We make rescue equipment and sell it from a catalogue to fire brigades and works fire crews. They need water on upper floors that no ladder reaches, so we want a firefighting hexacopter drone that lifts a filled hose and a lance.

1. Volume: 100 a year.
2. Payload: 20 kg, which is 30 m of filled 25 mm lay-flat hose. The hose may jerk down with 320 N.
3. Water: the hose ends in a Storz 25-D coupling. With 3 bar at the lance, at least 150 l/min. The waterway must hold 20 bar against a blocked nozzle, on the ground.
4. Reach: the nozzle works at least 1.3 m ahead of the rotor tips.
5. Mass: at most 45 kg with batteries and dry water equipment.
6. Endurance: 15 minutes of hover with full payload.
7. Take-off: the rotors sweep within a 3.1 m circle.
8. Transport: at most 1.2 x 1.1 x 1.1 m with the water equipment off. That equipment is at most 1.9 m long.
9. Batteries are changed without tools.
10. The water equipment comes off as one unit with hand tools. The aircraft then takes another 20 kg load, such as an extinguisher tank.
11. The hose travels coiled under the aircraft and is let go by radio.
12. A levelled camera pans 130 degrees to each side and tilts from 95 down to 50 up. A night sight and a distance reading look ahead.
13. It stands on a 15 degree slope.
14. Rain and spray: IP43.

Our shop prints plastics, cuts and bends sheet, turns, saws, mills and routes. Regular suppliers do castings, mouldings, extrusions, forgings, thermoforming, tube bending, springs, rubber, circuit boards, heat treatment and coatings.

The designer's answer:

**Lifting 65 kg inside a 3.1 m circle**

1. *Load case.* 45 kg plus 20 kg is 65 kg, or 638 N: 106 N a rotor in hover. Each arm is designed for 165 N, so full thrust is 6 x 165 / 638 = 1.55 times the weight.

2. *Rotors of 864 mm (34 inch), 950 mm from the centre.* Neighbours are also 950 mm apart, which leaves 86 mm between tips. The swept circle is 1,900 + 864 = 2,764 mm. At 60% overall efficiency, hover at 65 kg takes about 200 A from 45.6 V. Rotors of 28 inch would fold smaller, but need 864/711 = 1.22 times the power and cut the hover to 13 minutes.

3. *Direct-drive motors.* At 100 rpm/V a motor gives 0.095 N m per ampere: 4.8 N m continuous at 50 A, 11.4 N m at 120 A. Hover at 65 kg needs an estimated 4 N m. Two 6902 bearings carry each rotor, and lift pulls the lower one against a solid shoulder.

4. *Three packs of 22 Ah in parallel.* 80% of 66 Ah at 200 A lasts 15.8 minutes. The packs sit on the deck, over the centre.

**Arms that lift holds shut**

5. *Hinge under the tube, arm folding down.* Full thrust puts 165 N x 0.533 m = 88 N m on the fold. With the pin 17 mm below the arm's axis, lift presses the end faces together. A pin on top would let the arm fold up, but the latch would then carry about 1.9 kN at full thrust.

6. *Over-centre latch.* It only carries the arm's weight while the rotor stands still. Disc springs load it with 390 N, 45.5 mm above the pin: 18 N m, against about 10 N m from the arm's weight. The pin and its brass bush take the 2.2 kN reaction of lift.

7. *Arm tubes of phenolic laminate, 40 x 36 mm.* They weigh about half as much as aluminium tubes of that size. Stress in the plain tube peaks where the stub leaves the hub socket: 165 N x 680 mm / 2,161 mm³ = 52 MPa. The price is stiffness. At an assumed 7 GPa, stub and outer tube together let the rotor rise about 33 mm at full thrust.

8. *Hub of two 3 mm plates, 60 mm apart.* Each arm socket is screwed to both. The root moment of about 120 N m becomes a 2 kN couple, or 1 kN on each of four M4 screws. A single plate would have to take it in bending.

**A hose that must not tip the aircraft**

9. *The hose hangs under the centre.* Coupling it straight to the lance's rear end, 0.29 m aft, would be simpler. But 196 N there makes 57 N m, and trimming that takes 17 N from each rear rotor's 59 N reserve. So a bent 22 mm aluminium tube leads the water back from a central elbow.

10. *Load path.* A stay carries the elbow from a bent-sheet hanger on two bridges between the legs. At 320 N the hanger's 2.5 mm roof sees at most 320 x 208 / 4 / 111 = 150 MPa. A tank hangs from the same hanger.

11. *Telescopic lance.* A fixed lance of 3 m breaks the transport limit. This one slides from 1.61 to 3.04 m, is set by hand and locked by a split collar with three screws. Its 14 mm throat passes 154 mm² x 24.5 m/s = 3.8 l/s with 3 bar right behind it and pushes back with 92 N, which a lean of about 8 degrees balances. At 20 bar the recoil would be some 620 N, so that pressure is for the ground only. A limiter at the pump, its setting to be worked out, must see to that.

12. *Coil release.* A servo draws a 4 mm bolt out of a webbing sling. Its rated 0.7 N m on an 11 mm crank gives at least 64 N over an 18 mm stroke. The hose stays coupled. At 6 mm a turn, the 132 mm coil holds only about 2 m of flat hose.

**Standing, seeing and staying dry**

13. *Splayed legs on skids.* The skids are 748 mm apart and 730 mm long. Even if all the mass sat at the top of the packs, 880 mm up, it would tip only beyond 22 degrees. Cross tubes and bridges tie the legs. Without them, standing at 65 kg would bend a leg to 38 MPa below its upper fitting.

14. *Camera and aerials.* A three-axis gimbal hangs on rubber dampers ahead of the legs. A camera of 0.3 kg, 5 mm out of balance, needs 0.015 N m, and each motor holds 0.06. The night sight and laser ranger sit above it. The compass stands on a mast, away from the arm currents.

15. *Power and leads.* Each arm has its own fuse and solid-state switch on the board in the hub. Leads run inside the arms with slack, and cross the fold through a window. Gimbal leads pass through hollow motor shafts. Foam closes the canopy's rim and backs the vents.

**How 100 a year are made**

- Hub plates, front wall and rear wall: routed phenolic laminate. Tubes are sawn, and most are drilled in jigs.
- Sockets, sleeves, collars and yokes: milled aluminium, with 7075-T6 at the fold and propeller. Moulds or casting dies would not pay at 600 a year.
- Motor bases, bells and shafts: turned, with bearing seats cut or ground to size.
- Motor clamps: one extruded section, since six per aircraft use 59 m a year.
- Camera housings, gimbal arms, aerial clamps and the hub's vented walls: nylon powder printing, which allows curved ducts.
- Canopy: vacuum-formed ASA, so its walls need draft.
- Bought: packs, stators, magnets, bearings, blades, controllers, cameras, gimbal motors, servo, carbon-fibre lance tubes cut to length, hose and coupling.

**Assembly and service**

1. Fit posts, power board, flight controller and radio to the bottom plate.
2. Build each pair of legs flat on the bench with its cross tubes and bridge, then screw it under the hub. Add the skids.
3. Bond the arms in a jig, fit motors and latches, set the arms in and plug in their leads.
4. Close the walls and deck. A hatch under the packs reaches the board.
5. Add packs, canopy, mast, sight and gimbal.
6. Hang the water equipment, test it for leaks, and line up the sight with the lance.
7. Check each motor's direction, then fit the propellers.

The water equipment comes off with its two cross tubes by one plug, the ties of its lead and nine screws.

**Check against the brief**

- Volume of 100: these processes suit it; the shop's hours for 600 arms and motors a year are still to be worked out.
- Payload and 320 N jerk: the hanger holds, as its 5052-H32 yields at 193 MPa. The arm tubes aren't shown to: their 52 MPa leaves out screw holes and fatigue, which must be worked out for the stronger arms. The glued joints and the arms' stiffness are to be tested.
- Flow: to be tested. A 12 mm throat would pass 166 l/min with 3 bar right behind it, and friction in the long lance could take that below 150. The 14 mm throat takes 1.3 bar at 150 l/min; whether the other 1.7 bar cover elbow, bend and lance must be worked out, then measured. The bend's 16 mm port alone runs at 12.4 m/s, a head of 0.77 bar, so port and bores may have to grow. The jet pushes back with up to 92 N, and at 20 bar with some 620 N, for which the pump's limiter must be set. Holding 20 bar: to be tested; the lance tube's hoop stress is 26 MPa.
- Reach: met, 1.47 m against 1.3 m. With phenolic tubes at 7 GPa the extended lance would droop an estimated 0.5 m when full and tip the jet down. Its carbon-fibre tubes, at 70 GPa, hold that to 0.5 x 7 / 70 = 0.05 m.
- Mass: open until weighed. The budget is 37.6 kg; the pieces are estimated at nearer 41 kg. The changes named here must fit into the 4 kg that are left, and the stronger drives and arms have no sizes yet. A full coil's dry hose, 20 kg less 14.7 kg of water, is counted as payload; within the 45 kg it would break the limit. Which of the two is meant must be asked of the buyer.
- Hover: 15.8 minutes at 65 kg, to be tested.
- Circle: met, 2.76 m within 3.1 m.
- Transport: met, about 1.08 x 0.95 x 0.99 m within 1.2 x 1.1 x 1.1 m; water equipment 1.73 m of 1.9 m.
- Batteries without tools: met, by a thumb screw, cinch straps and plugs.
- Equipment change: met for removal, by one plug and nine screws. The hanger, sized for 320 N, also bears a tank's 196 N. But the legs lose two ties while the cross tubes are off: landing with a tank has to be worked out for them, or plain cross tubes must go in.
- Coiled hose: missed for the full 30 m. The sling holds about 2 m, and the rest is lifted from the ground. A cradle for a coil 0.48 m across must replace the sling and pay out within the 320 N jerk. The release is to be tested.
- Camera: met, 150 degrees each way for 130, 110 down for 95 and 60 up for 50. Leaning 8 degrees against the jet still leaves 52 up. Sight and ranger are fitted.
- Slope: met, over 22 degrees for 15.
- IP43: to be tested. Open gimbal motors would be the weak spot, so these have potted windings and sealed bearings, IP54.

Three dangers remain. Full thrust draws an estimated 385 A, or 128 A a pack through 100 A fuses, so it is for short bursts. If a rotor stops and its opposite is throttled back, four give 660 N against 638 N: no useful reserve. Drives and arms must let four rotors carry 65 kg with room to steer, and pack fuses, plugs and leads must bear full thrust; the sizes have to be worked out and cost mass. And the arms must be held by hand while they are lowered. Each fold needs a friction brake that holds their 10 N m.

The model below doesn't have the coil's cradle, the stronger drives and arms, the pack fuses, plugs and leads for full thrust, or the fold brakes. All of them, and the setting of the pump's limiter, hold up its release.

design.py (build123d, millimetres) builds the pieces and their assembly, and ends with product, the parts list, where each made piece names the folder of its shop programs. Its other words: bodies: what moves as one, the first standing still; joins: how the copies of a body hold; joints: a tree, each at 0 in the pose drawn; stops: copies that meet at the end of a range; loops: pins that close a linkage; followers: pushed along until they touch; springs: their two ends; cables: drawn only; order: each copy with the way it comes from, and how far; show: about six seconds of the product at work; yearly: how many are made in a year; spec: the ratings, loads, sizes and flows of such a product; drives: what moves each axis; tools: tool points with their payload; balances: it walks, flies, swims or balances. Part 1 of 5:

FILE: design.py
"""Firefighting hexacopter with folding arms, gimbal camera and hose module."""

import math
from collections import namedtuple
from contextlib import contextmanager
from functools import cache

from build123d import *



def sin(degrees):
    return math.sin(math.radians(degrees))


def cos(degrees):
    return math.cos(math.radians(degrees))


def tan(degrees):
    return math.tan(math.radians(degrees))


UP, DOWN, RIGHT, LEFT, AFT, FORE = (0, 0, 1), (0, 0, -1), (1, 0, 0), (-1, 0, 0), (0, 1, 0), (0, -1, 0)
BOTH = (1, -1)
ON, UNDER = (Align.CENTER, Align.CENTER, Align.MIN), (Align.CENTER, Align.CENTER, Align.MAX)
PITCH = {2.5: 0.45, 3: 0.5, 4: 0.7, 5: 0.8, 6: 1, 8: 1.25, 12: 1, 16: 1.5, 26.44: 1.814, 30: 1.5}  # ISO coarse threads to M8, fine ones above, and G3/4
CLEAR = {2.5: 2.9, 3: 3.4, 4: 4.5, 5: 5.5}  # ISO 273 medium clearance holes
SINK = 2.24  # ISO 10642 head, in screw diameters
BOND, END_GAP = 0.2, 0.5  # a bonded seat is this much wider and deeper than its tube
CLAMP_FIT = 0.1  # and a split clamp this much wider
PILOT = 2.3  # pilot hole of a 2.9 tapping screw in nylon
EAR_TOP, EAR_H = 6, 14  # the ears of a printed clamp: the lower takes 6 mm of thread
# Every machine screw without a lock nut is set with thread locker.
# A radial screw is threaded in its metal fitting; its tip stands in a clearance hole of the tube, as a safeguard behind the glue.

# A drilled hole: its mouth, its way into the piece, and its kind: "plain", "flat" (bottomed), "ream", "tap" (through) or "blind tap".
Drilling = namedtuple("Drilling", "at along d depth kind sink", defaults=("plain", 0))


def radial(axis, radius, spots, d, depth, kind="plain"):
    """Holes square to a tube along that axis; a spot is a place along it and the side that the hole is on."""
    return [Drilling(tuple(Vector(axis) * s + Vector(side) * radius), tuple(-Vector(side)), d, depth, kind) for s, side in spots]


# ---- Airframe
SPAN = 1900
ARM_Z = 723  # arm axes over the floor
ARM_HEADINGS = (0, 64, 116, 180, 244, 296)  # the motors stand 60 degrees apart; the corner arms pass beside the centre
OUTER_ARM = 533  # fold to rotor axis
INNER_ARM = 195  # hub face to fold
ARM_D, ARM_WALL = 40, 2
SLEEVE_D = 45

# ---- Hub
PLATE = 3
HUB_GAP = 60  # between bottom plate and deck
FLOOR_Z, DECK_Z = ARM_Z - HUB_GAP / 2, ARM_Z + HUB_GAP / 2 + PLATE  # their upper faces
HUB_Y = 180
HUB_X = SPAN / 2 - OUTER_ARM - INNER_ARM
FLANK_ANGLE, FLANK_Y = 14, 34  # the vented flanks start this far from the side arms
HUB_CORNER = 18
WALL_L, WALL_INSET = 257, 2.5
TAB_X, TAB_L = (-85, 85), 30  # tabs of the front and rear walls
NOTCH_X, NOTCH_W, NOTCH_H = 28, 6, 16
BUTTON_AT, BUTTON_D = (-77, -8), 12
DISPLAY_AT, DISPLAY_SIZE = (7, -8), (36, 10)
VENT_INSET, VENT_WALL, VENT_AT = 0.3, 2.5, 58  # the grille's middle along the flank
VENT_BASE, VENT_TOP, VENT_H = (84, 46), (62, 30), 8
VENT_SLOTS, VENT_PITCH = 11, 4.6
PEG_AT, PEG_D, PEG_IN = (8, 106), 4, 6.5  # pegs of the flank walls
POSTS = [(sx * x, sy * y) for x, y in ((60, 126), (92, 66)) for sx in BOTH for sy in BOTH]
RIM_POSTS = [(sx * 174, sy * 24) for sx in BOTH for sy in BOTH]
POST_D = 8
HATCH_SIZE, HATCH_R, HATCH_PLAY = (160, 216), 8, 0.3  # the way to the board and its plugs; the packs press their mat on its joint
HATCH_POSTS = [(sx * (HATCH_SIZE[0] / 2 - 10), sy * (HATCH_SIZE[1] / 2 - 10)) for sx in BOTH for sy in BOTH]
FILTER_SIZE, FILTER_T = (88, 50), 3  # open-cell foam behind the grilles and the front wall's notches
# Two M12 sockets (IEC 61076-2-101) under the hub take the plugs of sight and hose module
OUTLETS, OUTLET_THREAD, OUTLET_TAIL, OUTLET_FLANGE, OUTLET_NUT = [(143, -72), (143, 72)], 16, 15, (20, 4), (19, 3)
COUPLING_THREAD, COUPLING_L, PAYLOAD_PLUG = 12, 8.5, (19, 55)

SOCKET_L, SOCKET_W, SOCKET_NOSE, SOCKET_DEPTH, SOCKET_WAY, SOCKET_POCKET = 26, 54, 48, 60, 34, 11
SOCKET_BOLTS, SOCKET_FIT = [(-18, s * 21) for s in BOTH], 4.1  # close holes: each screw bears 1 kN of shear at full thrust
SOCKET_SCREWS = [(10, UP), (39, UP), (33, AFT), (33, FORE)]
SOCKET_HOLES = [Drilling((x, y, s * HUB_GAP / 2), (0, 0, -s), 4, 8.5, "blind tap") for x, y in SOCKET_BOLTS for s in BOTH]
SOCKET_HOLES += radial(RIGHT, SLEEVE_D / 2, SOCKET_SCREWS, 4, 4.5, "tap")

# ---- Batteries
PACK_W, PACK_L, PACK_H, PACK_PLAY = 106, 246, 122, 2  # the bay takes packs that are so much larger, or swollen
PACK_X = (-PACK_W, 0, PACK_W)  # the straps draw them together
BANK_X, MAT_T = 1.5 * PACK_W, 2
LEAD_X, LEAD_Z = 9, 70  # where the leads leave a pack
LID_SCREWS = [(sx * 48, sy * y) for y in (36, 110) for sx in BOTH for sy in BOTH]
STRAP_Y, STRAP_W, STRAP_T, BAR_D, BAR_L, BAR_Z = 70, 36, 1.5, 6, 40, 15
STOP_L, STOP_W, STOP_H, STOP_SCREW, STOP_X = 15, 10, 24, 6, BANK_X + 1.5 * PACK_PLAY
BAR_X = STOP_X + STRAP_T + BAR_D / 2
STOPS = [(sx * STOP_X, sy * STRAP_Y + e * (BAR_L + STOP_W) / 2, 90 - sx * 90) for sx in BOTH for sy in BOTH for e in BOTH]
STOPS += [(x, s * (PACK_L + PACK_PLAY) / 2, s * 90) for x in (-125, 30, 125) for s in BOTH]
STOP_HOLES = [Drilling((STOP_SCREW, 0, 0), UP, 4, 8.5, "blind tap"), Drilling((BAR_X - STOP_X, STOP_W / 2, BAR_Z), FORE, CLEAR[3], STOP_W)]
BAR_HOLES = [Drilling((0, 0, z), way, 3, 8, "blind tap") for z, way in ((0, UP), (BAR_L, DOWN))]
PLUG_X, PLUG_Y, PLUG_SIZE, PLUG_L, PLUG_EARS, PLUG_POLES = (-95, 0, 95), 152, (26, 13), 24, 36, 6.5

# ---- Canopy
CANOPY_Z, CANOPY_WAIST, CANOPY_TOP = DECK_Z + 1.5, 816, 910
CANOPY_RIM, CANOPY_LEAN = 2, 3.5  # inside the deck's edge; degrees of the lower band
CANOPY_CROWN = (32, 36, 30, 27)  # front, corner, flank and side facets inside the deck's edge, at the top
CANOPY_R = 6  # of its edges and creases
CANOPY_WALL = 1.6
RIDGE_X, ROOF_SLOPE = (70, 116), 22
TROUGH_Z, NOTCH_Z, TROUGH_X, RAMP_Y = 897, 877, 40, (120, 157)
LID_HINGE_X, LID_HINGE_L, LID_LEAF, LID_SCREW_X, LID_SCREW_Z, LID_OPEN = 96, 37, 1.5, 11, 10, 100
LID_AXIS = (-HUB_Y - 1.5, DECK_Z + 2.5)
LID_FOOT_Y, LID_FOOT_X = -HUB_Y + 15, LID_HINGE_L / 2 + 5
CATCH_Y, CATCH_SIZE = HUB_Y - 10, (16, 20)  # the post of the canopy's thumb screw, with a ledge for its rim
SEAL_INSETS, SEAL_T, SEAL_DETOUR = (0.5, 9.5), 2, 4  # closed-cell foam under the rim, squeezed by a quarter; it covers the deck's slots and peg holes

# ---- Arm fold: x runs out along the arm from the parting face
INNER_SLEEVE, INNER_END, OUTER_SLEEVE, OUTER_END = 84, 22, 65, 12  # lengths, and the end walls in them
INNER_SCREWS = [(-75, UP), (-44, UP), (-56, AFT), (-56, FORE)]
OUTER_SCREWS = [(45, AFT), (45, FORE)]
INNER_LUG, OUTER_LUG = -72, 56
PIVOT_Z, PIVOT_D, PIVOT_PLAY, BUSH_D, BUSH_BORE = -17, 6, 0.02, 8, 6.03
KNUCKLE, KNUCKLE_R, KNUCKLE_ROOM, HEEL_L = 6.5, 3.5, 7.5, 13
FORK_W, TONGUE_W, FORK_PLAY, FORK_DEPTH, HOOK_L = 28, 12, 0.1, 8.5, 28
WINDOW, WINDOW_Z, SPIGOT_WALL, SPIGOT_L = (20, 14), 4, 2, 4  # the wires' way through the fold
LATCH_PIN, LATCH_OPEN = 4, 146
LEVER_AT, LINK_AT, CATCH_AT = (-12, 30), (-32, 26.5), (14, 28.5)  # shut, the links pull 2.6 past the lever's pin, and 0.3 less far than at dead centre
LEVER_W, LEVER_R, LEVER_SLOT, BOSS_W, BOSS_R, LINK_T, LINK_W, HOOK_W = 18, 4, 12, 8, 4.5, 2.5, 7.5, 18
LEVER_BACK = [(LEVER_AT[0], LEVER_AT[1] + LEVER_R), (LINK_AT[0] - 2, LINK_AT[1] + LEVER_R)]  # the open lever lies with this edge on the boss's nose
HOOK_TOP, HOOK_PLAY, HOOK_SET = 35.3, 0.8, 0.5
# A plunger in the hook loads the links through four nested pairs of disc springs: 390 N shut, 620 N at dead centre, and 1 N m on the shut lever
LATCH_DISC, DISC_PAIRS, DISC_SET = (10, 5.2, 0.5, 0.75), 4, 0.1  # outside, bore, thickness and free height; how far each pair is squeezed
DISC_PITCH = LATCH_DISC[2] + LATCH_DISC[3] - DISC_SET
PLUNGER_HEAD, PLUNGER_STEM, PLUNGER_TRAVEL, CLIP_SIZE, CLIP_ROOM = (11, 2), 5, (-0.25, 0.5), (3.2, 7, 0.6), (8, 3)
PLUNGER_X = CATCH_AT[0] - LATCH_PIN / 2 - PLUNGER_HEAD[1]  # under its head
DISC_X, CLIP_X = PLUNGER_X - DISC_PAIRS * DISC_PITCH, CLIP_ROOM[1] + PLUNGER_TRAVEL[0] - CLIP_SIZE[2]
LINK_L = math.dist(LINK_AT, CATCH_AT)
LINK_Y = LEVER_W / 2 + 0.5
LINK_PIN_L = 2 * (LINK_Y + LINK_T)
INNER_HOLES = radial(RIGHT, SLEEVE_D / 2, INNER_SCREWS + [(INNER_LUG, DOWN)], 4, 4.5, "tap")
INNER_HOLES += [Drilling((0, FORK_W / 2, PIVOT_Z), FORE, PIVOT_D, FORK_W, "ream")]
INNER_HOLES += [Drilling((LEVER_AT[0], BOSS_W / 2, LEVER_AT[1]), FORE, LATCH_PIN - 0.02, BOSS_W, "ream")]
OUTER_HOLES = radial(RIGHT, SLEEVE_D / 2, OUTER_SCREWS + [(OUTER_LUG, DOWN)], 4, 4.5, "tap")
OUTER_HOLES += [Drilling((0, TONGUE_W / 2, PIVOT_Z), FORE, BUSH_D, TONGUE_W, "ream")]
OUTER_HOLES += [Drilling((HOOK_L, 0, CATCH_AT[1]), LEFT, d + 0.2, HOOK_L - x, "flat") for d, x in ((PLUNGER_HEAD[0], PLUNGER_X - PLUNGER_TRAVEL[1]), (LATCH_DISC[0], DISC_X))]
OUTER_HOLES += [Drilling((0, 0, CATCH_AT[1]), RIGHT, *CLIP_ROOM, "flat"), Drilling((0, 0, CATCH_AT[1]), RIGHT, PLUNGER_STEM + 0.1, DISC_X)]
LINK_PIN_HOLES = [Drilling((0, 0, z), way, 2.5, 5, "blind tap") for z, way in ((0, UP), (LINK_PIN_L, DOWN))]
LEVER_HOLES = [Drilling((x, LEVER_W / 2, z), FORE, LATCH_PIN + 0.03, LEVER_W, "ream") for x, z in (LEVER_AT, LINK_AT)]
LINK_HOLES = [Drilling((x, 0, LINK_T), DOWN, LATCH_PIN - 0.02, LINK_T, "ream") for x in (0, LINK_L)]
STUB_ENDS = (-INNER_ARM + SOCKET_NOSE - SOCKET_DEPTH + END_GAP, -INNER_END - END_GAP)
STUB_HOLES = radial(RIGHT, ARM_D / 2, [(x - INNER_ARM, side) for x, side in SOCKET_SCREWS] + INNER_SCREWS + [(INNER_LUG, DOWN)], CLEAR[4], 4)

# ---- Arm tip: x runs out from the rotor axis, z up from the arm axis
CLAMP_X, CLAMP_D, SADDLE_Z, SADDLE_T, EAR_Z, EAR_W, EAR_END, SLIT = (-46, 52), 44, 23, 2.5, -30, 13, 24, 2
CLAMP_SLOTS, SLOT_FLOOR = (-25, 21), 16
PINCH_X, PINCH_Z = (-40, -3, 19), -26
KEY_X, KEY_Y, KEY_Z, KEY_D, KEY_L = (-17, 11), (EAR_W + SLIT) / 4, -34, 3, 16  # two dowels through ear and tube hold the motor upright
WIRE_X, WIRE_HOLE, WIRE_BUSH = -20, 16, (14, 15.9, 7)  # a nylon bush lines the way from the tube to the controller
CASE_X, CASE_W, CASE_TOP, CASE_WALL, CASE_ROOF, COVER_T = (-80, 45), 57, 42, 2.5, 3.5, 1.5
RISER_X, RISER_W, RISER_TOP, RISER_ROOM, LID_T = (-90, -64), 44, 51.5, 32, 2.5  # the phase terminals lie under its lid
RISER_BOLTS = [(sum(RISER_X) / 2, s * (RISER_W + RISER_ROOM) / 4) for s in BOTH]
CASE_Z = SADDLE_Z + COVER_T
SADDLE_BOLTS = [(x, s * 25) for x in (-40, 38) for s in BOTH]
COVER_BOLTS = [(-58, s * 25) for s in BOTH]
MOTOR_BOLTS = [(20 * cos(a), 20 * sin(a)) for a in range(45, 360, 90)]  # four M4 on a 40 circle
PHASE_Y, PHASE_Z, PHASE_D, TERMINAL_X, GROMMET = (-9.5, 0, 9.5), 47, 4, (-75, -68), (6, 4, 1.5)
ESC_SOCKETS = [(0, 2.8, 5), (0, -2.8, 5), (-5.5, 0, 2.5), (5.5, 0, 2)]  # plus, minus, signal and lamp, over the wire hole: place and lead
ESC_SOCKET_Z = CASE_Z + 8
CAP_D, CAP_L, CAP_SPIGOT, CAP_BORE, CAP_WAY, LAMP_D, LAMP_L = 46, 13, 20, 32, 18, 24, 8
FLUTES, FLUTE_Z = 8, 3
CAP_SCREWS, FOOT_X, FOOT_SIZE, FOOT_Z, FOOT_SINK = [(37, AFT), (37, FORE)], 46, (12, 20), -37, 9
TUBE_ENDS = (OUTER_END + END_GAP, OUTER_ARM + CLAMP_X[1] - CAP_SPIGOT - END_GAP)
TUBE_HOLES = radial(RIGHT, ARM_D / 2, OUTER_SCREWS + [(OUTER_LUG, DOWN)], CLEAR[4], 4)
TUBE_HOLES += radial(RIGHT, ARM_D / 2, [(OUTER_ARM + WIRE_X, UP)], WIRE_HOLE, 6)
TUBE_HOLES += [Drilling((OUTER_ARM + x, KEY_Y, -ARM_D / 2), UP, KEY_D + 0.2, 4) for x in KEY_X]
CLAMP_HOLES = [Drilling((x, y, SADDLE_Z), DOWN, CLEAR[3], SADDLE_T) for x, y in SADDLE_BOLTS]
CLAMP_HOLES += [Drilling((WIRE_X, 0, SADDLE_Z), DOWN, WIRE_HOLE, 7)]
CLAMP_HOLES += radial(RIGHT, CLAMP_D / 2, CAP_SCREWS + [(FOOT_X, DOWN)] + [(x, side) for x in (-10, 7) for side in (AFT, FORE)], CLEAR[3], 4)
CLAMP_HOLES += [Drilling((x, -EAR_W / 2, PINCH_Z), AFT, CLEAR[3], (EAR_W - SLIT) / 2) for x in PINCH_X]
CLAMP_HOLES += [Drilling((x, EAR_W / 2, PINCH_Z), FORE, 3, (EAR_W - SLIT) / 2, "tap") for x in PINCH_X]
CLAMP_HOLES += [Drilling((x, KEY_Y, EAR_Z), UP, KEY_D - 0.02, 11, "ream") for x in KEY_X]
CASE_HOLES = [Drilling((x, y, CASE_Z), UP, 3, 8, "blind tap") for x, y in SADDLE_BOLTS + COVER_BOLTS]
CASE_HOLES += [Drilling((x, y, CASE_TOP), DOWN, CLEAR[4], CASE_ROOF) for x, y in MOTOR_BOLTS]
CASE_HOLES += [Drilling((RISER_X[1], y, PHASE_Z), LEFT, GROMMET[0], GROMMET[2]) for y in PHASE_Y]
CASE_HOLES += [Drilling((x, y, RISER_TOP), DOWN, 3, 7, "blind tap") for x, y in RISER_BOLTS]
TERMINAL_LID_HOLES = [Drilling((x, y, LID_T), DOWN, CLEAR[3], LID_T, "plain", 3 * SINK) for x, y in RISER_BOLTS]
FOOT_HOLES = [Drilling((0, 0, FOOT_Z + FOOT_SINK), UP, CLEAR[3], -CLAMP_D / 2 - FOOT_Z - FOOT_SINK)]
CAP_HOLES = [Drilling((0, s * ARM_D / 2, CAP_SCREWS[0][0] - CLAMP_X[1]), (0, -s, 0), 3, 5.5, "tap") for s in BOTH]
CAP_HOLES += [Drilling((ARM_D / 2, 0, FOOT_X - CLAMP_X[1]), LEFT, 3, 5.5, "tap")]

# ---- Motor, 96 x 16 stator: z runs up from its base
BELL_D, BELL_Z, RING_WALL, RING_Z = 104, 42, 1.5, (11, 35.5)
STATOR_D, STATOR_BORE, STACK_Z, SLOTS, POLES, AIR_GAP, END_TURN = 96, 50, (14, 30), 36, 42, 0.5, 2.5
SHAFT_D, BEARING_D, BEARING_W, BEARING_Z = 15, 28, 7, (7.6, 22)  # two 6902, of clearance C3
# The lower bearing is pressed in with retaining compound, between a shoulder and a circlip; the upper slides in an O-ring, and a wave washer loads it with 40 N.
BEARING_SEATS, SHOULDER_BORE, CIRCLIP, BEARING_SPRING = (BEARING_D - 0.02, BEARING_D + 0.01), 23, (29.4, 1.2), (27.6, 23, 0.3, 1.4)
CREEP_RING, CREEP_GROOVE, CREEP_Z = (BEARING_D, 1.5), (30.4, 2), BEARING_Z[1] + BEARING_W / 2
SHOULDER_Z = (BEARING_Z[0] + BEARING_W, BEARING_Z[1] - BEARING_SPRING[3])
SPACER_D, SPACER_L = 19, BEARING_Z[1] - SHOULDER_Z[0]  # between the inner rings
SHAFT_HEAD, SHAFT_SEATS = (20, 2), (SHAFT_D - 0.01, SHAFT_D + 0.008, SHAFT_D + 0.05)  # g5 and k5 for the bearings, and a press in the bell
SHAFT_TIP = BEARING_Z[0] + 0.5  # short of the lower ring's face, so that its screw clamps rings and spacer
BASE_R, BASE_FLANGE, VENT_R, BASE_VENTS, PHASE_NOTCH = (40, 49), 8.5, 41.5, 18, (30, 17)
BELL_WEB, BELL_HUB, SPOKES, SPOKE_W, BELL_WINDOW, RING_PRESS = 33.5, (20, 31), 6, 9, (23, 46), 0.07
HUB_BOLTS = [(sx * 12, sy * 7.5) for sx in BOTH for sy in BOTH]
BASE_HOLES = [Drilling((x, y, 0), UP, 4, 8, "blind tap") for x, y in MOTOR_BOLTS]
BASE_HOLES += [Drilling((-VENT_R * cos(a), VENT_R * sin(a), 0), UP, 7, BASE_FLANGE) for a in range(20, 360, 360 // BASE_VENTS)]
BELL_HOLES = [Drilling((x, y, BELL_Z), DOWN, 4, BELL_Z - BELL_HUB[1], "tap") for x, y in HUB_BOLTS]

# ---- Propeller, 34 x 11.2 inch
PROP_D, BLADE_PIVOT, BLADE_FOLD = 864, 30.5, 95
YOKE_SIZE, YOKE_T, YOKE_BOSS, YOKE_GAP, KEEPER_SIZE, KEEPER_T = (88, 36), 7, (32, 27), 14, (78, 27), 5
# Each blade turns on a steel bush that is let into yoke and keeper and bolted solid: the bush, not the bolt, bears the blade's 2.6 kN
ROOT_R, ROOT_T, SHIM_T, BLADE_BUSH, BLADE_BUSH_BORE, BUSH_SEAT = 13, 7.5, 1, 10, 5.3, 1.5
BLADE_DISC, BLADE_DISC_ROOM = (20, 10.2, 0.5, 1.15), 0.8  # a disc spring gives the washers 220 N, and takes up their tolerance
YOKE_H = YOKE_T + BLADE_DISC_ROOM + ROOT_T + 2 * SHIM_T
# station from the pivot, chord, thickness, pitch angle, and the leading edge's place forward and up
BLADE_ROWS = [(18, 23, 6, 0, 11.5, 0), (42, 33, 6.2, 8, 15, 1.5), (78, 54, 5.6, 12.5, 22, 3), (125, 66, 5.2, 12.5, 26, 3.5), (195, 64, 4.4, 11, 25, 3.5),
              (270, 53, 3.4, 8.5, 21, 3), (340, 38, 2.4, 7, 15, 2), (385, 23, 1.6, 6, 7, 1.5), (PROP_D / 2 - BLADE_PIVOT, 9, 1, 6, 0, 1)]
YOKE_HOLES = [Drilling((x, y, YOKE_H), DOWN, CLEAR[4], YOKE_H) for x, y in HUB_BOLTS]
YOKE_HOLES += [Drilling((s * BLADE_PIVOT, 0, YOKE_T), DOWN, *size) for size in ((CLEAR[5], YOKE_T), (BLADE_BUSH, BUSH_SEAT, "flat")) for s in BOTH]
KEEPER_HOLES = [Drilling((x, y, KEEPER_T), DOWN, CLEAR[4], KEEPER_T, "plain", 4 * SINK) for x, y in HUB_BOLTS]
KEEPER_HOLES += [Drilling((s * BLADE_PIVOT, 0, KEEPER_T), DOWN, CLEAR[5], KEEPER_T, "plain", 5 * SINK) for s in BOTH]
KEEPER_HOLES += [Drilling((s * BLADE_PIVOT, 0, 0), UP, BLADE_BUSH, BUSH_SEAT, "flat") for s in BOTH]

# ---- Landing gear: z runs up a leg from the skid's axis, x points inward
SPLAY, LEG_Y, LEG_D, LEG_WALL, COLLAR_D = 20, 114, 30, 1.5, 35
SKID_X, SKID_D, SKID_WALL, SKID_L, PAD_D, PAD_L = 374, 25, 1.5, 730, 46, 106
SKID_Z, PAD_WALL = PAD_D / 2, 11  # the foam is stretched over the skid
FLANGE_SIZE, FLANGE_T = (58, 56), 7
LEG_TOP = (FLOOR_Z - PLATE - FLANGE_T - SKID_Z) / cos(SPLAY)
FLANGE_X = SKID_X - LEG_TOP * sin(SPLAY)
FLANGE_PITCH, STRIP_W, STRIP_T = (38, 44), 9, 8  # screwed from below into tapped strips in the hub
FLANGE_BOLTS = [(sx * FLANGE_PITCH[0] / 2, sy * FLANGE_PITCH[1] / 2) for sx in BOTH for sy in BOTH]
CUP_L, CUP_FLOOR, CUP_BOLT_Y, CUP_SCREWS = 68, 20, 9, [(-60, RIGHT), (-45, FORE), (-45, AFT)]
TEE_TOP, TEE_FLOOR, TEE_RING, TEE_NECK, TEE_SCREW = 48, 18, 15, 28, 38
LEG_ENDS = (TEE_FLOOR + END_GAP, LEG_TOP - CUP_FLOOR - END_GAP)
BRIDGE_AT, MID_AT, LUG_AT, LOW_AT = 572, 383, 362, 267
COLLAR_L, LUG_T, LUG_END, EYE, EYE_PITCH = 20, 5, 32.5, 28, 4
HOLDER_END, HOLDER_SIZE = 44, (10, 13)  # the lug for the powder lance
RUNG_D, RUNG_WALL, FORK_D, FORK_X, FORK_SLOT, FORK_FLOOR, FORK_FLAT, FORK_SCREW = 14, 2, 18, (-5, 29), 8, 11, 6, 19
BRACKET_L, BRACKET_W, BRACKET_END, BRACKET_DROP, BRACKET_BOLTS = 24, 16, 46, 7, (32, 41)
BRIDGE_W, BRIDGE_T, BRIDGE_GAP = 24, 4, 27
BRIDGE_X = SKID_X - BRIDGE_AT * sin(SPLAY)
BRIDGE_Z = SKID_Z + BRIDGE_AT * cos(SPLAY) - BRACKET_DROP  # upper face
REST_X = 24
PLUMB, INWARD = Vector(-sin(SPLAY), 0, cos(SPLAY)), Vector(cos(SPLAY), 0, sin(SPLAY))  # true up and true level, seen from a leg


def eye_at(station):
    """Half the distance between a cross tube's eyes, and their height."""
    return SKID_X - station * sin(SPLAY) - EYE * cos(SPLAY), SKID_Z + station * cos(SPLAY) - EYE * sin(SPLAY)


def leg_holes(*collars):
    small = [(LEG_TOP + s, side) for s, side in CUP_SCREWS] + [(TEE_SCREW, RIGHT)] + [(BRIDGE_AT + s * 5, side) for s in BOTH for side in (FORE, AFT)]
    return radial(UP, LEG_D / 2, small, CLEAR[3], 3) + radial(UP, LEG_D / 2, [(s, side) for s in collars for side in (FORE, AFT)], CLEAR[4], 3)


def rung_half(station):
    return eye_at(station)[0] - FORK_FLOOR - END_GAP


def rung_holes(station):
    return radial(RIGHT, RUNG_D / 2, [(s * (eye_at(station)[0] - FORK_SCREW), FORE) for s in BOTH], CLEAR[3], 3)


FRONT_LEG_HOLES, REAR_LEG_HOLES = leg_holes(MID_AT, LUG_AT, LOW_AT), leg_holes(MID_AT)
SKID_HOLES = radial(UP, SKID_D / 2, [(s * LEG_Y, side) for s in BOTH for side in (FORE, AFT)], 4.3, 3)
STRIP_HOLES = [Drilling((s * FLANGE_PITCH[0] / 2, 0, 0), UP, 4, STRIP_T, "tap") for s in BOTH]
FLANGE_HOLES = [Drilling((x, y, FLANGE_T), DOWN, CLEAR[4], FLANGE_T) for x, y in FLANGE_BOLTS]
FLANGE_HOLES += [Drilling((0, s * CUP_BOLT_Y, FLANGE_T), DOWN, CLEAR[5], FLANGE_T, "plain", 5 * SINK) for s in BOTH]
CUP_HOLES = [Drilling((0, s * CUP_BOLT_Y, 0), tuple(-PLUMB), 5, 10.5, "blind tap") for s in BOTH] + radial(UP, COLLAR_D / 2, CUP_SCREWS, 3, 4, "tap")
TEE_HOLES = radial(UP, COLLAR_D / 2, [(TEE_SCREW, RIGHT)], 3, 4, "tap")
TEE_HOLES += [Drilling((0, 0, -TEE_RING), UP, 4.3, 4), Drilling((0, 0, TEE_FLOOR), DOWN, 4, 6.5, "tap")]  # a cross bolt holds the skid
RING_HOLES = radial(UP, COLLAR_D / 2, [(0, FORE), (0, AFT)], 4, 4, "tap")
COLLAR_HOLES = RING_HOLES + [Drilling(tuple(Vector(EYE, LUG_T / 2, 0) + PLUMB * (s * EYE_PITCH)), FORE, 2.7, LUG_T) for s in BOTH]
HOLDER_HOLES = RING_HOLES + [Drilling((HOLDER_END - 7, HOLDER_SIZE[0] / 2, (HOLDER_SIZE[1] - COLLAR_L) / 2), FORE, 4, HOLDER_SIZE[0], "tap")]
BRACKET_HOLES = radial(UP, COLLAR_D / 2, [(s * 5, side) for s in BOTH for side in (FORE, AFT)], 3, 4, "tap")
BRACKET_HOLES += [Drilling(tuple(INWARD * u - PLUMB * BRACKET_DROP), tuple(PLUMB), 3, 10, "tap") for u in BRACKET_BOLTS]
FORK_HOLES = [Drilling((0, -FORK_FLAT, s * EYE_PITCH), AFT, 2.7, 3.6) for s in BOTH] + [Drilling((0, FORK_FLAT, s * EYE_PITCH), FORE, 2.5, 3.6, "tap") for s in BOTH]
FORK_HOLES += radial(RIGHT, FORK_D / 2, [(FORK_SCREW, FORE)], 3, 3.5, "tap")

# ---- Payload hanger, sight and gimbal
HANGER_W, HANGER_Y, HANGER_H, HANGER_T, HANGER_R, HANGER_BOLT = 112, 104, 58, 2.5, 2.5, (45, 119)
HANGER_FOOT, HANGER_CORNER = LEG_Y + BRIDGE_W / 2, 3
HANGER_WINDOW, HANGER_EYE, HANGER_SLOT = (25, 37, 30, 13), (45, 16, 7), (32, 60, 12, 40)  # x, place, sizes
CARRIER_W, RAIL_W, RAIL_T = 50, 11, 8  # two rails stiffen the carrier from the bridge to the sight
RAIL_X = (CARRIER_W - RAIL_W) / 2
CARRIER_Z = BRIDGE_Z - BRIDGE_T - RAIL_T  # upper face
BRIDGE_HOLES = [Drilling((s * (BRIDGE_X - u), 0, 0), DOWN, CLEAR[3], BRIDGE_T) for s in BOTH for u in BRACKET_BOLTS]
BRIDGE_HOLES += [Drilling((s * HANGER_BOLT[0], LEG_Y - HANGER_BOLT[1], 0), DOWN, 4, BRIDGE_T, "tap") for s in BOTH]
BRIDGE_HOLES += [Drilling((s * RAIL_X, 0, 0), DOWN, 4, BRIDGE_T, "tap") for s in BOTH]
YAW_Y = -270
RAIL_ENDS = (42, BRIDGE_W / 2 - LEG_Y - YAW_Y)  # from the yaw axis
RAIL_HOLES = [Drilling((0, -LEG_Y - YAW_Y, 0), UP, CLEAR[4], RAIL_T)] + [Drilling((0, y, 0), UP, 3, RAIL_T, "tap") for y in (50, 100)]
STABILISER_Y, STABILISER_SIZE, SENSOR_SIZE = 92, (26, 44, 7.5), (12, 12, 3)  # the gimbal's controller between the rails, and its sensor in the camera
DAMPERS = [(sx * 52, sy * 36) for sx in BOTH for sy in BOTH]
DAMPER_H, DAMPER_NECK, SPIDER_PAD = 13, 7, 2.5
SIGHT_SIZE, SIGHT_L, SIGHT_WALL, PLINTH, SIGHT_R = (78, 42), 78, 2.5, (50, 8), 7
SIGHT_BOLTS = [(sx * 18, sy * 28) for sx in BOTH for sy in BOTH]
SIGHT_LID_BOLTS = [(0, s * 15) for s in BOTH]
SCOPE_X, SCOPE_D, RANGER_X, RANGER_D, OPTIC_BOLTS = -19, 28, 19, 9, (-22, 10)
GIMBAL_AT = (0, -280, 432)  # roll and pitch axes cross here
GIMBAL_D, GIMBAL_L, GIMBAL_BORE = 28, 20, 6
GIMBAL_BOLTS = [(9.5 * cos(a), 9.5 * sin(a)) for a in (60, 180, 300)]
YAW_OFF, YAW_TOP, ROLL_BACK, PITCH_SIDE = YAW_Y - GIMBAL_AT[1], 99, 81, -47  # the three motors' bases
YAW_BASE = Plane((0, YAW_OFF, YAW_TOP), AFT, DOWN)
ROLL_BASE = Plane((0, ROLL_BACK, 0), UP, FORE)
PITCH_BASE = Plane((PITCH_SIDE, 0, 0), AFT, RIGHT)
GIMBAL_RANGES = {"yaw": (-150, 150), "roll": (-40, 40), "pitch": (-110, 60)}  # the pilot commands 10 degrees of the roll; the rest levels the camera
LUG_R, LUG_ARC, OVERRUN = (14.6, 17.5), 12, 5  # on each axis a finger meets a peg this far beyond the range
YAW_DUCT = [(0, YAW_OFF, 82), (0, YAW_OFF, 72), (0, 26, 72), (0, 87.5, 24), (0, 87.5, 0), (0, 78, 0)]
ROLL_DUCT = [(0, 64, 0), (0, 55, 0), (-40, 55, 0), (-53, 40, 0), (-53, 0, 0), (-44, 0, 0)]
CAMERA_X, CAMERA_SIZE, CAMERA_R, CAMERA_Y, CAMERA_WALL, BARREL_D, GLASS_D = 5, (64, 64), 24, (-53, -40, 35, 42), 2, 56, 48
CAMERA_BOLTS = [(CAMERA_X + s * 20.5, s * 20.5) for s in BOTH]
ZOOM_SIZE, ZOOM_L, ZOOM_BOLTS, SIDE_CAP_D, SIDE_CAP_NECK = (38, 42), 64, (-18, 16), 26, 7

# ---- Mast and antennas
OUTRIGGER, MAST_AT, WHIP_AT = 60, 21, 98  # off the arm's axis; along it from the hub's face
MAST_D, MAST_WALL, MAST_Z, HEAD_D, HEAD_Z, WHIP_L = 8, 1, (8, 246), 60, (250, 267), 172
WHIP_Z, WHIP_STEM = -10, 12
LEAD_BUSH = (2.6, 4, 5)  # their leads come through the arm, a bush and the hollow clamps
LEAD_HOLE = LEAD_BUSH[1] + 0.1
SIDE_STUB_HOLES = STUB_HOLES + radial(RIGHT, ARM_D / 2, [(x - INNER_ARM, AFT) for x in (MAST_AT, WHIP_AT)], LEAD_HOLE, 3)
MAST_SOCKET_HOLES = SOCKET_HOLES + radial(RIGHT, SLEEVE_D / 2, [(MAST_AT, AFT)], LEAD_HOLE, 4)

# ---- Hose module: t runs forward along the lance from its tube's rear end
LANCE_X, LANCE_RISE, LANCE_REAR, LANCE_DROP = -42, 2.3, 404, 28.5  # the rear end lies this far behind the front cross tube
REAR_DROP = LANCE_DROP + 2 * LEG_Y * sin(LANCE_RISE)
LANCE_D, SLIDER_D, LANCE_WALL, LANCE_L, LANCE_TRAVEL = 28, 22, 1, 1485, 1430
# The seal lies in the ferrule, on the sliding tube's ground outside; the collar screws in and shuts its groove
FERRULE_LAP, FERRULE_L, GUIDE_L, LANCE_SEAL, SEAL_GROOVE = 30, 30, 12, (SLIDER_D, 2.5), (26.2, 3.3)
GLAND_THREAD, GLAND_TAPPED, GLAND_SPIGOT, GLAND_NOSE, GLAND_RELIEF = 30, 12, 14.5, (28, 5), (27.8, 2.65)
GLAND_D, GLAND_L, GLAND_JAW, GLAND_BOLT, GLAND_BOLT_Z = 35, 30, 24, 14, (10, 18, 26)  # three screws grip with 2 kN; 20 bar push with 760 N at most
NOZZLE_T = LANCE_L + FERRULE_L + GLAND_L
PISTON_T, PISTON_L, PISTON_SPIGOT, WATER_D = LANCE_L - LANCE_TRAVEL, 50, 18, 17  # guide and stop; the water ahead of it brakes the sliding tube
NOZZLE_L, NOZZLE_SEAT, NOZZLE_MOUTH = 40, 18, (37, 21)
THROAT_D, THROAT_AT = 14, 29
HOSE_PULL = 320  # newtons: 30 m of filled hose weigh the rated 20 kg; the rest is for jerks
TAIL_L, TAIL_SEAT, TAIL_WAY = (25, 22), 22, 18
BEND_D, BEND_WALL, BEND_R, BEND_LEG = 22, 2, 81, 45
BEND_LEAN = math.degrees(math.asin(-LANCE_X / (2 * BEND_R)))  # its upper leg lies in the middle
# The hose hangs plumb under the aircraft's centre from an elbow, which a stay ties to the hanger
ELBOW_D, ELBOW_HEAD, ELBOW_NECK, STAY_D, STAY_THREAD = 40, (-17, 30), 28, 10, (8, 10)
ELBOW_FLOOR, BEND_PORT = 12, 16  # the bend is bonded in this far past the elbow's axis, and takes the water through a port in its underside
PIPE_THREAD, PIPE_THREAD_L, PIPE_RELIEF = 26.44, 12, (24, 3)  # G3/4, ISO 228
STORZ_Z, STORZ_D, STORZ_HEAD, STORZ_NECK, STORZ_SEAT = 403, 55, 17, (34, 37), 23  # Storz 25-D, DIN 14301 and 14306
BARB_D, BARB_ROOT, BARB_END, BARB_AT, HOSE_WALL, SLEEVE_Z = 26, 23, -55, (-27, -36, -45), 2, (-51, -19)  # its ribbed tail and the swaged sleeve
GRIP_W, GRIP_WALL, GRIP_T, GRIP_EAR = 16, 3, 14, 6.5
HOSE_W, HOSE_T, COIL_R, COIL_CORE, COIL_AT = 44, 6, 66, 15, (94, LEG_Y + 4, 219)
RELEASE_X = 98
SERVO_AT, SERVO_SIZE, SERVO_EARS, SERVO_HOLES, SERVO_AXIS = (-23, -18.5, -53), (40.4, 20), 54.5, (49.5, 10), 10.1
SERVO_MID = SERVO_AT[0] + SERVO_SIZE[0] / 2 - SERVO_AXIS
SERVO_BOLTS = [(SERVO_MID + sx * SERVO_HOLES[0] / 2, SERVO_AT[2] + sz * SERVO_HOLES[1] / 2) for sx in BOTH for sz in BOTH]
# A screw head on the servo's arm runs in the groove of a slider on the bolt, which is guided on both sides of it
BOLT_D, BOLT_Y, BOLT_Z, BOLT_ENDS, BOLT_POINT, GUIDE_D = 4, 4, -68, (-47, 35.5), (1.5, 2.5), 4.3
CRANK_R, HORN_SHUT, HORN_FACE = 11, 55, 16.6
HORN_SWING, BOLT_X = 2 * HORN_SHUT, SERVO_AT[0] + CRANK_R * sin(HORN_SHUT)  # the stroke is 18
YOKE_BLOCK, YOKE_GROOVE, BOLT_PIN = ((-6, 6), (-5.3, 4), (-4, 11.5)), (5.6, 2.6), (2, 14)
GATE_X, FIN_X, SLING_SCREW_Z = (10, 20, 29, 34), -40, -85
SLIDER_HOLES = [Drilling((YOKE_BLOCK[0][0], 0, 0), RIGHT, BOLT_D + 0.03, 2 * YOKE_BLOCK[0][1], "ream")]
SLIDER_HOLES += [Drilling((0, 0, YOKE_BLOCK[2][0]), UP, BOLT_PIN[0] - 0.02, YOKE_BLOCK[2][1] - YOKE_BLOCK[2][0], "ream")]
BOLT_HOLES = [Drilling((0, -BOLT_D / 2, 0), AFT, BOLT_PIN[0] + 0.1, BOLT_D)]
GLAND_HOLES = [Drilling((GLAND_BOLT, -5, z), AFT, CLEAR[3], 5) for z in GLAND_BOLT_Z] + [Drilling((GLAND_BOLT, SLIT / 2, z), AFT, 3, 11, "tap") for z in GLAND_BOLT_Z]


def grip_holes(drop):
    """The pinch screws of a lance clamp: behind the cross tube, and beside the lance."""
    rung, lance = RUNG_D / 2 + 5.5, -LANCE_D / 2 - 6
    return [Drilling((0, rung, 6), DOWN, CLEAR[3], 5), Drilling((0, rung, -1), DOWN, 3, 5, "tap"),
            Drilling((lance, 0, -drop - 6), UP, CLEAR[3], 5), Drilling((lance, 0, -drop + 1), UP, 3, 5, "tap")]


# ---- Electronics in the hub
BOARD_SIZE, BOARD_CORNER, BOARD_T, BOARD_LIFT = (150, 180), 5, 2, 15
INLET_PITCH, INLET_L, INLET_PIN, PIN_D, PIN_HOLE = 34, 22, 12, 5, 5.3  # right-angle sockets for the 110 A plugs
# where each opens at the board's edge, and its heading
PACK_INLETS = [(k * INLET_PITCH, BOARD_SIZE[1] / 2, 90) for k in (-1, 0, 1)]
ARM_INLETS = [(s * BOARD_SIZE[0] / 2, k * INLET_PITCH, 90 - s * 90) for s, k in ((1, 0), (1, 1), (-1, 1), (-1, 0), (-1, -1), (1, -1))]
BOARD_BOLTS = [(sx * (BOARD_SIZE[0] / 2 - 5), sy * INLET_PITCH / 2) for sx in BOTH for sy in BOTH]
BOARD_BOLTS += [(sx * x, sy * (BOARD_SIZE[1] / 2 - 5)) for x, sy in ((INLET_PITCH / 2, 1), (BOARD_SIZE[0] / 2 - 5, -1)) for sx in BOTH]
BOARD_PLUGS = {"controller A": (13.5, -50), "controller B": (13.5, 7), "radio": (-68, -70), "payload": (-11.5, -14), "servo": (68, -70), "stop": (-10, -28)}
PORT_PITCH = 7
PILOT_AT, PILOT_SIZE, PILOT_FOAM, PILOT_PORTS = (0, -132), (92, 52, 18), 5, 12
RADIO_AT, RADIO_SIZE, RADIO_PORTS = (-140, 0), (54, 40, 16), 5
SWITCH_AT, SWITCH_SIZE, SWITCH_PORTS = (140, 0), (54, 36, 14), 6


def arm_frame(k):
    """The fold of arm k, with x out along the arm."""
    return Rot(0, 0, 60 * k) * Pos(SPAN / 2, 0, ARM_Z) * Rot(0, 0, ARM_HEADINGS[k] - 60 * k) * Pos(-OUTER_ARM, 0, 0)


def point(place, *xyz):
    return (place * Pos(*xyz)).position


def heading(place, way):
    return point(place, *way) - place.position


def drill(holes):
    """Cuts these holes in the part that is being built; a blind thread has its core hole 2.5 pitches deeper."""
    tools = []
    for hole in holes:
        r, mouth = hole.d / 2, max(hole.sink, hole.d) / 2
        outline = [(0, -0.3), (mouth, -0.3), *([(mouth, 0), (r, mouth - r)] if hole.sink else []), (r, hole.depth), (0, hole.depth)]
        if hole.kind == "blind tap":
            core, end = r - PITCH[hole.d] / 2, hole.depth + 2.5 * PITCH[hole.d]
            outline[-1:] = [(core, hole.depth), (core, end), (0, end + core * tan(20))]
        tools.append(Plane(hole.at, z_dir=hole.along) * Solid.revolve(Face(Wire.make_polygon([(x, 0, z) for x, z in outline])), 360, Axis.Z))
    if tools:
        add(tools, mode=Mode.SUBTRACT)


def half_section(points, plane=Plane.XZ):
    """The outline of a turned piece, as (radius, height) corners."""
    with BuildSketch(plane) as outline:
        Polygon(*points, align=None)
    return outline.sketch


def block(x, y, z, mode=Mode.ADD):
    """A box between these pairs of coordinates, in the part that is being built."""
    with Locations((sum(x) / 2, sum(y) / 2, sum(z) / 2)):
        Box(abs(x[1] - x[0]), abs(y[1] - y[0]), abs(z[1] - z[0]), mode=mode)


def rod(start, way, d, length, mode=Mode.ADD):
    """A cylinder from that point along that way, in the part that is being built."""
    with Locations(Plane(start, z_dir=way)):
        Cylinder(d / 2, length, align=ON, mode=mode)


def near(shapes, *spots):
    """Of these corners of a sketch, the one nearest to each spot."""
    return [shapes.sort_by_distance((*spot, 0))[0] for spot in spots]


def tube(d, wall, ends, axis=UP, holes=()):
    with BuildPart() as piece:
        rod(Vector(axis) * ends[0], axis, d, ends[1] - ends[0])
        rod(Vector(axis) * ends[0], axis, d - 2 * wall, ends[1] - ends[0], Mode.SUBTRACT)
        drill(holes)
    return piece.part


# ---------------------------------------------------------------- Hub
FLANK = Plane((HUB_X, FLANK_Y, 0), (-sin(FLANK_ANGLE), cos(FLANK_ANGLE), 0), (cos(FLANK_ANGLE), sin(FLANK_ANGLE), 0))
PEGS = [tuple(FLANK.from_local_coords((s, 0, -PEG_IN)))[:2] for s in PEG_AT]
SOCKETS = [arm_frame(k) * Pos(-INNER_ARM, 0, 0) for k in range(6)]
WALL_Y = HUB_Y - WALL_INSET - PLATE / 2


def hub_plan(insets, radius, z=0):
    """The hub's twelve-sided outline, with its front, corner, flank and side faces moved in by these amounts."""
    faces = [(90, (0, HUB_Y)), (ARM_HEADINGS[1], tuple(SOCKETS[1].position)), (FLANK_ANGLE, (HUB_X, FLANK_Y)), (0, (HUB_X, 0))]
    lines = [(a, p[0] * cos(a) + p[1] * sin(a) - inset) for (a, p), inset in zip(faces, insets)]
    quarter = [((d * sin(b) - e * sin(a)) / sin(b - a), (e * cos(a) - d * cos(b)) / sin(b - a)) for (a, d), (b, e) in zip(lines, lines[1:])]
    half = quarter[::-1] + [(-x, y) for x, y in quarter]
    with BuildSketch(Plane.XY.offset(z)) as plan:
        Polygon(*half, *[(-x, -y) for x, y in half], align=None)
        for (x, y), r in zip(quarter, radius):
            if r:
                fillet(near(plan.vertices(), *[(sx * x, sy * y) for sx in BOTH for sy in BOTH]), r)
    return plan.sketch


def plate_holes(s):
    """What both hub plates have: the holes of the arm sockets, the flank walls' pegs and the posts; s is 1 for the deck."""
    holes = [Drilling((*tuple(point(socket, x, y, 0))[:2], 0), DOWN, SOCKET_FIT, PLATE) for socket in SOCKETS for x, y in SOCKET_BOLTS]
    holes += [Drilling((sx * x, sy * y, 0), DOWN, PEG_D + 0.3, PLATE) for x, y in PEGS for sx in BOTH for sy in BOTH]
    holes += [Drilling((x, y, 0), DOWN, CLEAR[3], PLATE) for x, y in RIM_POSTS]
    return holes + [Drilling((x, y, 0), DOWN, CLEAR[3], PLATE, "plain", 3 * SINK * (s > 0)) for x, y in POSTS]


FLOOR_HOLES = plate_holes(-1) + [Drilling((x, y, 0), DOWN, CLEAR[3], PLATE) for x, y in HATCH_POSTS]
FLOOR_HOLES += [Drilling((sx * FLANGE_X + x, sy * LEG_Y + y, 0), DOWN, CLEAR[4], PLATE) for sx in BOTH for sy in BOTH for x, y in FLANGE_BOLTS]
FLOOR_HOLES += [Drilling((x, y, 0), DOWN, CLEAR[3], PLATE) for x, y in BOARD_BOLTS]
FLOOR_HOLES += [Drilling((at[0] + s * (size[0] / 2 - 6), at[1], 0), DOWN, CLEAR[3], PLATE) for at, size in ((RADIO_AT, RADIO_SIZE), (SWITCH_AT, SWITCH_SIZE)) for s in BOTH]
DECK_HOLES = plate_holes(1)
DECK_HOLES += [Drilling((x + STOP_SCREW * cos(a), y + STOP_SCREW * sin(a), 0), DOWN, CLEAR[4], PLATE) for x, y, a in STOPS]
DECK_HOLES += [Drilling((x + s * PLUG_EARS / 2, PLUG_Y, 0), DOWN, CLEAR[3], PLATE) for x in PLUG_X for s in BOTH]
DECK_HOLES += [Drilling((sx * LID_HINGE_X + s * LID_SCREW_X, LID_FOOT_Y, 0), DOWN, CLEAR[3], PLATE) for sx in BOTH for s in BOTH]
DECK_HOLES += [Drilling((s * 4.5, CATCH_Y, 0), DOWN, CLEAR[3], PLATE) for s in BOTH]
HATCH_HOLES = [Drilling((x, y, 0), DOWN, CLEAR[3], PLATE, "plain", 3 * SINK) for x, y in HATCH_POSTS]


def make_bottom_plate():
    with BuildPart() as plate:
        extrude(hub_plan((0,) * 4, (0, HUB_CORNER, 0)), -PLATE)
        with BuildSketch():
            with Locations(*[(x, s * WALL_Y) for x in TAB_X for s in BOTH]):
                SlotCenterToCenter(TAB_L, PLATE + 0.2)
            with Locations(*OUTLETS):
                Circle(OUTLET_THREAD / 2 + 0.1)
        extrude(amount=-PLATE, mode=Mode.SUBTRACT)
        drill(FLOOR_HOLES)
    return plate.part


def make_deck():
    with BuildPart() as deck:
        extrude(hub_plan((0,) * 4, (0, HUB_CORNER, 0)), -PLATE)
        with BuildSketch():
            with Locations(*[(x, s * WALL_Y) for x in TAB_X for s in BOTH]):
                SlotCenterToCenter(TAB_L, PLATE + 0.2)
            with Locations(*[(x, PLUG_Y) for x in PLUG_X]):
                RectangleRounded(PLUG_SIZE[0] + 0.4, PLUG_SIZE[1] + 0.4, 3)
            RectangleRounded(*[size + 2 * HATCH_PLAY for size in HATCH_SIZE], HATCH_R + HATCH_PLAY)
        extrude(amount=-PLATE, mode=Mode.SUBTRACT)
        drill(DECK_HOLES)
    return deck.part


def make_deck_hatch():
    with BuildPart() as hatch:
        with BuildSketch():
            RectangleRounded(*HATCH_SIZE, HATCH_R)
        extrude(amount=-PLATE)
        drill(HATCH_HOLES)
    return hatch.part


def wall_outline():
    with BuildSketch() as wall:
        Rectangle(WALL_L, HUB_GAP)
        with Locations(*[(x, 0) for x in TAB_X]):
            Rectangle(TAB_L, HUB_GAP + 2 * PLATE - 0.4)
        with Locations(*[(x + sx * (TAB_L / 2 + 1.6), sy * HUB_GAP / 2) for x in TAB_X for sx in BOTH for sy in BOTH]):
            Circle(1.6, mode=Mode.SUBTRACT)  # cutter reliefs beside the tabs
    return wall.sketch

def make_front_wall():
    with BuildPart() as wall:
        extrude(wall_outline(), PLATE)
        with BuildSketch():
            with Locations(*[(s * NOTCH_X, -HUB_GAP / 2) for s in BOTH]):
                RectangleRounded(NOTCH_W, 2 * NOTCH_H, 2)
        extrude(amount=PLATE, mode=Mode.SUBTRACT)
    return wall.part


def make_rear_wall():
    with BuildPart() as wall:
        extrude(wall_outline(), PLATE)
        with BuildSketch():
            with Locations(BUTTON_AT):
                Circle(BUTTON_D / 2 + 0.1)
            with Locations(DISPLAY_AT):
                RectangleRounded(DISPLAY_SIZE[0] + 0.2, DISPLAY_SIZE[1] + 0.2, 2)
        extrude(amount=PLATE, mode=Mode.SUBTRACT)
    return wall.part


def make_flank_wall():
    """The vented wall between a side arm and a corner arm; turned over, it serves all four flanks."""
    ends = [tuple(point(SOCKETS[k], x, s * (SOCKET_W / 2 + 0.3), 0))[:2] for k, s, xs in ((0, 1, (-30, 30)), (1, -1, (30, -30))) for x in xs]
    with BuildPart() as wall:
        extrude(hub_plan((VENT_INSET,) * 4, (0, HUB_CORNER, 0)), HUB_GAP / 2, both=True)
        extrude(hub_plan((VENT_INSET + VENT_WALL,) * 4, (0, HUB_CORNER - VENT_WALL, 0)), HUB_GAP / 2 - 3, both=True, mode=Mode.SUBTRACT)
        extrude(hub_plan((11,) * 4, (0, 8, 0)), HUB_GAP, both=True, mode=Mode.SUBTRACT)
        with BuildSketch():
            Polygon(ends[0], ends[1], (HUB_X + 30, ends[2][1]), ends[2], ends[3], align=None)
        extrude(amount=HUB_GAP, both=True, mode=Mode.INTERSECT)
        for inset, mode in ((0, Mode.ADD), (VENT_WALL, Mode.SUBTRACT)):
            for size, z in ((VENT_BASE, -1), (VENT_TOP, VENT_H)):
                with BuildSketch(FLANK.offset(z - inset)):
                    with Locations((VENT_AT, 0)):
                        RectangleRounded(size[0] - 2 * inset, size[1] - 2 * inset, 3)
            loft(mode=mode)
        with BuildSketch(FLANK.offset(VENT_H)):
            with Locations((VENT_AT, 0)):
                with GridLocations(VENT_PITCH, 0, VENT_SLOTS, 1):
                    SlotOverall(20, 2.6, rotation=90)
        extrude(amount=-2 * VENT_WALL, mode=Mode.SUBTRACT)
        for x, y in PEGS:
            for s in BOTH:
                rod((x, y, s * HUB_GAP / 2), (0, 0, s), PEG_D, PLATE - 0.5)
    return wall.part


def make_vent_filter():
    with BuildPart() as foam:
        with BuildSketch():
            RectangleRounded(*FILTER_SIZE, 3)
        extrude(amount=FILTER_T)
    return foam.part


def arm_socket(holes):
    with BuildPart() as socket:
        block((-SOCKET_L, 0), (-SOCKET_W / 2, SOCKET_W / 2), (-HUB_GAP / 2, HUB_GAP / 2))
        rod((0, 0, 0), RIGHT, SLEEVE_D, SOCKET_NOSE)
        rod((SOCKET_NOSE, 0, 0), LEFT, ARM_D + BOND, SOCKET_DEPTH, Mode.SUBTRACT)
        chamfer(socket.faces().sort_by(Axis.X)[-1].edges(), 0.4)
        rod((0, 0, 0), LEFT, SOCKET_WAY, SOCKET_L, Mode.SUBTRACT)
        with BuildSketch(Plane.YZ.offset(-SOCKET_L)):  # lightening pocket
            RectangleRounded(SOCKET_W - 6, SOCKET_WAY + 2, 6)
        extrude(amount=SOCKET_POCKET, mode=Mode.SUBTRACT)
        drill(holes)
    return socket.part


def make_arm_socket():
    return arm_socket(SOCKET_HOLES)


def make_mast_socket():
    return arm_socket(MAST_SOCKET_HOLES)


POST_HOLES = [Drilling((0, 0, z), way, 3, 8, "blind tap") for z, way in ((0, UP), (HUB_GAP, DOWN))]


def make_hub_post():
    with BuildPart() as post:
        Cylinder(POST_D / 2, HUB_GAP, align=ON)
        chamfer(post.edges().filter_by(GeomType.CIRCLE), 0.3)
        drill(POST_HOLES)
    return post.part


def make_battery_stop():
    with BuildPart() as stop:
        with BuildSketch(Plane.XZ):
            Polygon((0, 0), (STOP_L, 0), (STOP_L, 4), (5, STOP_H), (1.5, STOP_H), (0, STOP_H - 3), align=None)
        extrude(amount=STOP_W / 2, both=True)
        drill(STOP_HOLES)
    return stop.part


def make_strap_bar():
    with BuildPart() as bar:
        Cylinder(BAR_D / 2, BAR_L, align=ON)
        chamfer(bar.edges().filter_by(GeomType.CIRCLE), 0.3)
        drill(BAR_HOLES)
    return bar.part


def make_battery_pack():
    with BuildPart() as pack:
        Box(PACK_W, PACK_L, PACK_H, align=ON)
        fillet(pack.edges().filter_by(Axis.Z), 3)
        fillet(pack.edges().group_by(Axis.Z)[-1], 2)
        with BuildSketch(Plane.XY.offset(PACK_H)):  # the seam of its lid
            RectangleRounded(PACK_W - 4.6, PACK_L - 4.6, 2)
            RectangleRounded(PACK_W - 5.6, PACK_L - 5.6, 1.5, mode=Mode.SUBTRACT)
        extrude(amount=-0.5, mode=Mode.SUBTRACT)
        for x, y in LID_SCREWS:
            rod((x, y, PACK_H), DOWN, 5.5, 1.5, Mode.SUBTRACT)
            rod((x, y, PACK_H - 1.5), UP, 4.5, 1.2)
        with BuildSketch(Plane.YZ):  # carrying handle
            with BuildLine():
                ThreePointArc((-50, PACK_H - 1), (0, PACK_H + 9), (50, PACK_H - 1))
                ThreePointArc((-42, PACK_H - 1), (0, PACK_H + 6), (42, PACK_H - 1))
                Line((-50, PACK_H - 1), (-42, PACK_H - 1))
                Line((50, PACK_H - 1), (42, PACK_H - 1))
            make_face()
        extrude(amount=14, both=True)
        for z in (26, 38):
            block((-36, 36), (PACK_L / 2 - 1.5, PACK_L / 2), (z, z + 5), Mode.SUBTRACT)
        with BuildSketch(Plane.XZ.offset(-PACK_L / 2)):  # vents
            with Locations((-38, 56)):
                with GridLocations(0, 4, 1, 6):
                    SlotOverall(9, 1.6)
        extrude(amount=1.5, mode=Mode.SUBTRACT)
        for s in BOTH:
            rod((s * LEAD_X, PACK_L / 2, LEAD_Z), AFT, 11, 3)
            rod((s * 44, PACK_L / 2, 20), FORE, 5.5, 1.5, Mode.SUBTRACT)
    return pack.part


def make_battery_mat():
    with BuildPart() as mat:
        with BuildSketch():
            RectangleRounded(2 * BANK_X - 6, PACK_L - 6, 6)
        extrude(amount=MAT_T)
    return mat.part


def make_battery_strap():
    """Over the packs, with an eye round the bar on each side."""
    top, r = MAT_T + PACK_H, BAR_D / 2
    with BuildPart() as strap:
        with BuildSketch(Plane.XZ) as side:
            for t, mode in ((STRAP_T, Mode.ADD), (0, Mode.SUBTRACT)):
                Polygon((STOP_X + t, BAR_Z), (BANK_X + t, top + t), (-BANK_X - t, top + t), (-STOP_X - t, BAR_Z), align=None, mode=mode)
            fillet(side.vertices().group_by(Axis.Y)[-1], 2 + STRAP_T)
            fillet(near(side.vertices(), (BANK_X, top), (-BANK_X, top)), 1.9)
            with GridLocations(2 * BAR_X, 0, 2, 1):
                with Locations((0, BAR_Z)):
                    Circle(r + STRAP_T)
                    Circle(r + 0.02, mode=Mode.SUBTRACT)
        extrude(amount=STRAP_W / 2, both=True)
    return strap.part


def make_battery_socket():
    """z = 0 is the deck's underside."""
    with BuildPart() as socket:
        with BuildSketch(Plane.XY.offset(-12)):
            RectangleRounded(*PLUG_SIZE, 3)
        extrude(amount=12 + PLATE + 2)
        with BuildSketch():
            SlotCenterToCenter(PLUG_EARS, 8)
        extrude(amount=-5)
        for s in BOTH:
            rod((s * PLUG_POLES, 0, PLATE + 2), DOWN, 7, 12, Mode.SUBTRACT)
            rod((s * PLUG_EARS / 2, 0, 0), DOWN, 3, 5, Mode.SUBTRACT)
    return socket.part


def make_battery_plug():
    with BuildPart() as plug:
        with BuildSketch():
            RectangleRounded(*PLUG_SIZE, 3)
        extrude(amount=PLUG_L)
        chamfer(plug.edges().group_by(Axis.Z)[-1], 1.5)
        for s in BOTH:
            rod((s * PLUG_POLES, 0, 0), DOWN, 7, 11)
    return plug.part


# ---------------------------------------------------------------- Canopy
LID_FACE = Plane((0, CANOPY_RIM - HUB_Y, CANOPY_Z), RIGHT, (0, -cos(CANOPY_LEAN), sin(CANOPY_LEAN)))  # the front face, y up it
CATCH_FACE = Rot(0, 0, 180) * LID_FACE.location
CANOPY_HOLES = [Drilling(tuple(LID_FACE.from_local_coords((sx * LID_HINGE_X + s * LID_SCREW_X, LID_SCREW_Z, 0))), tuple(-LID_FACE.z_dir), CLEAR[3], 3) for sx in BOTH for s in BOTH]
CANOPY_HOLES += [Drilling(tuple(point(CATCH_FACE, 0, LID_SCREW_Z + 2, 0)), tuple(heading(CATCH_FACE, DOWN)), CLEAR[4], 3)]
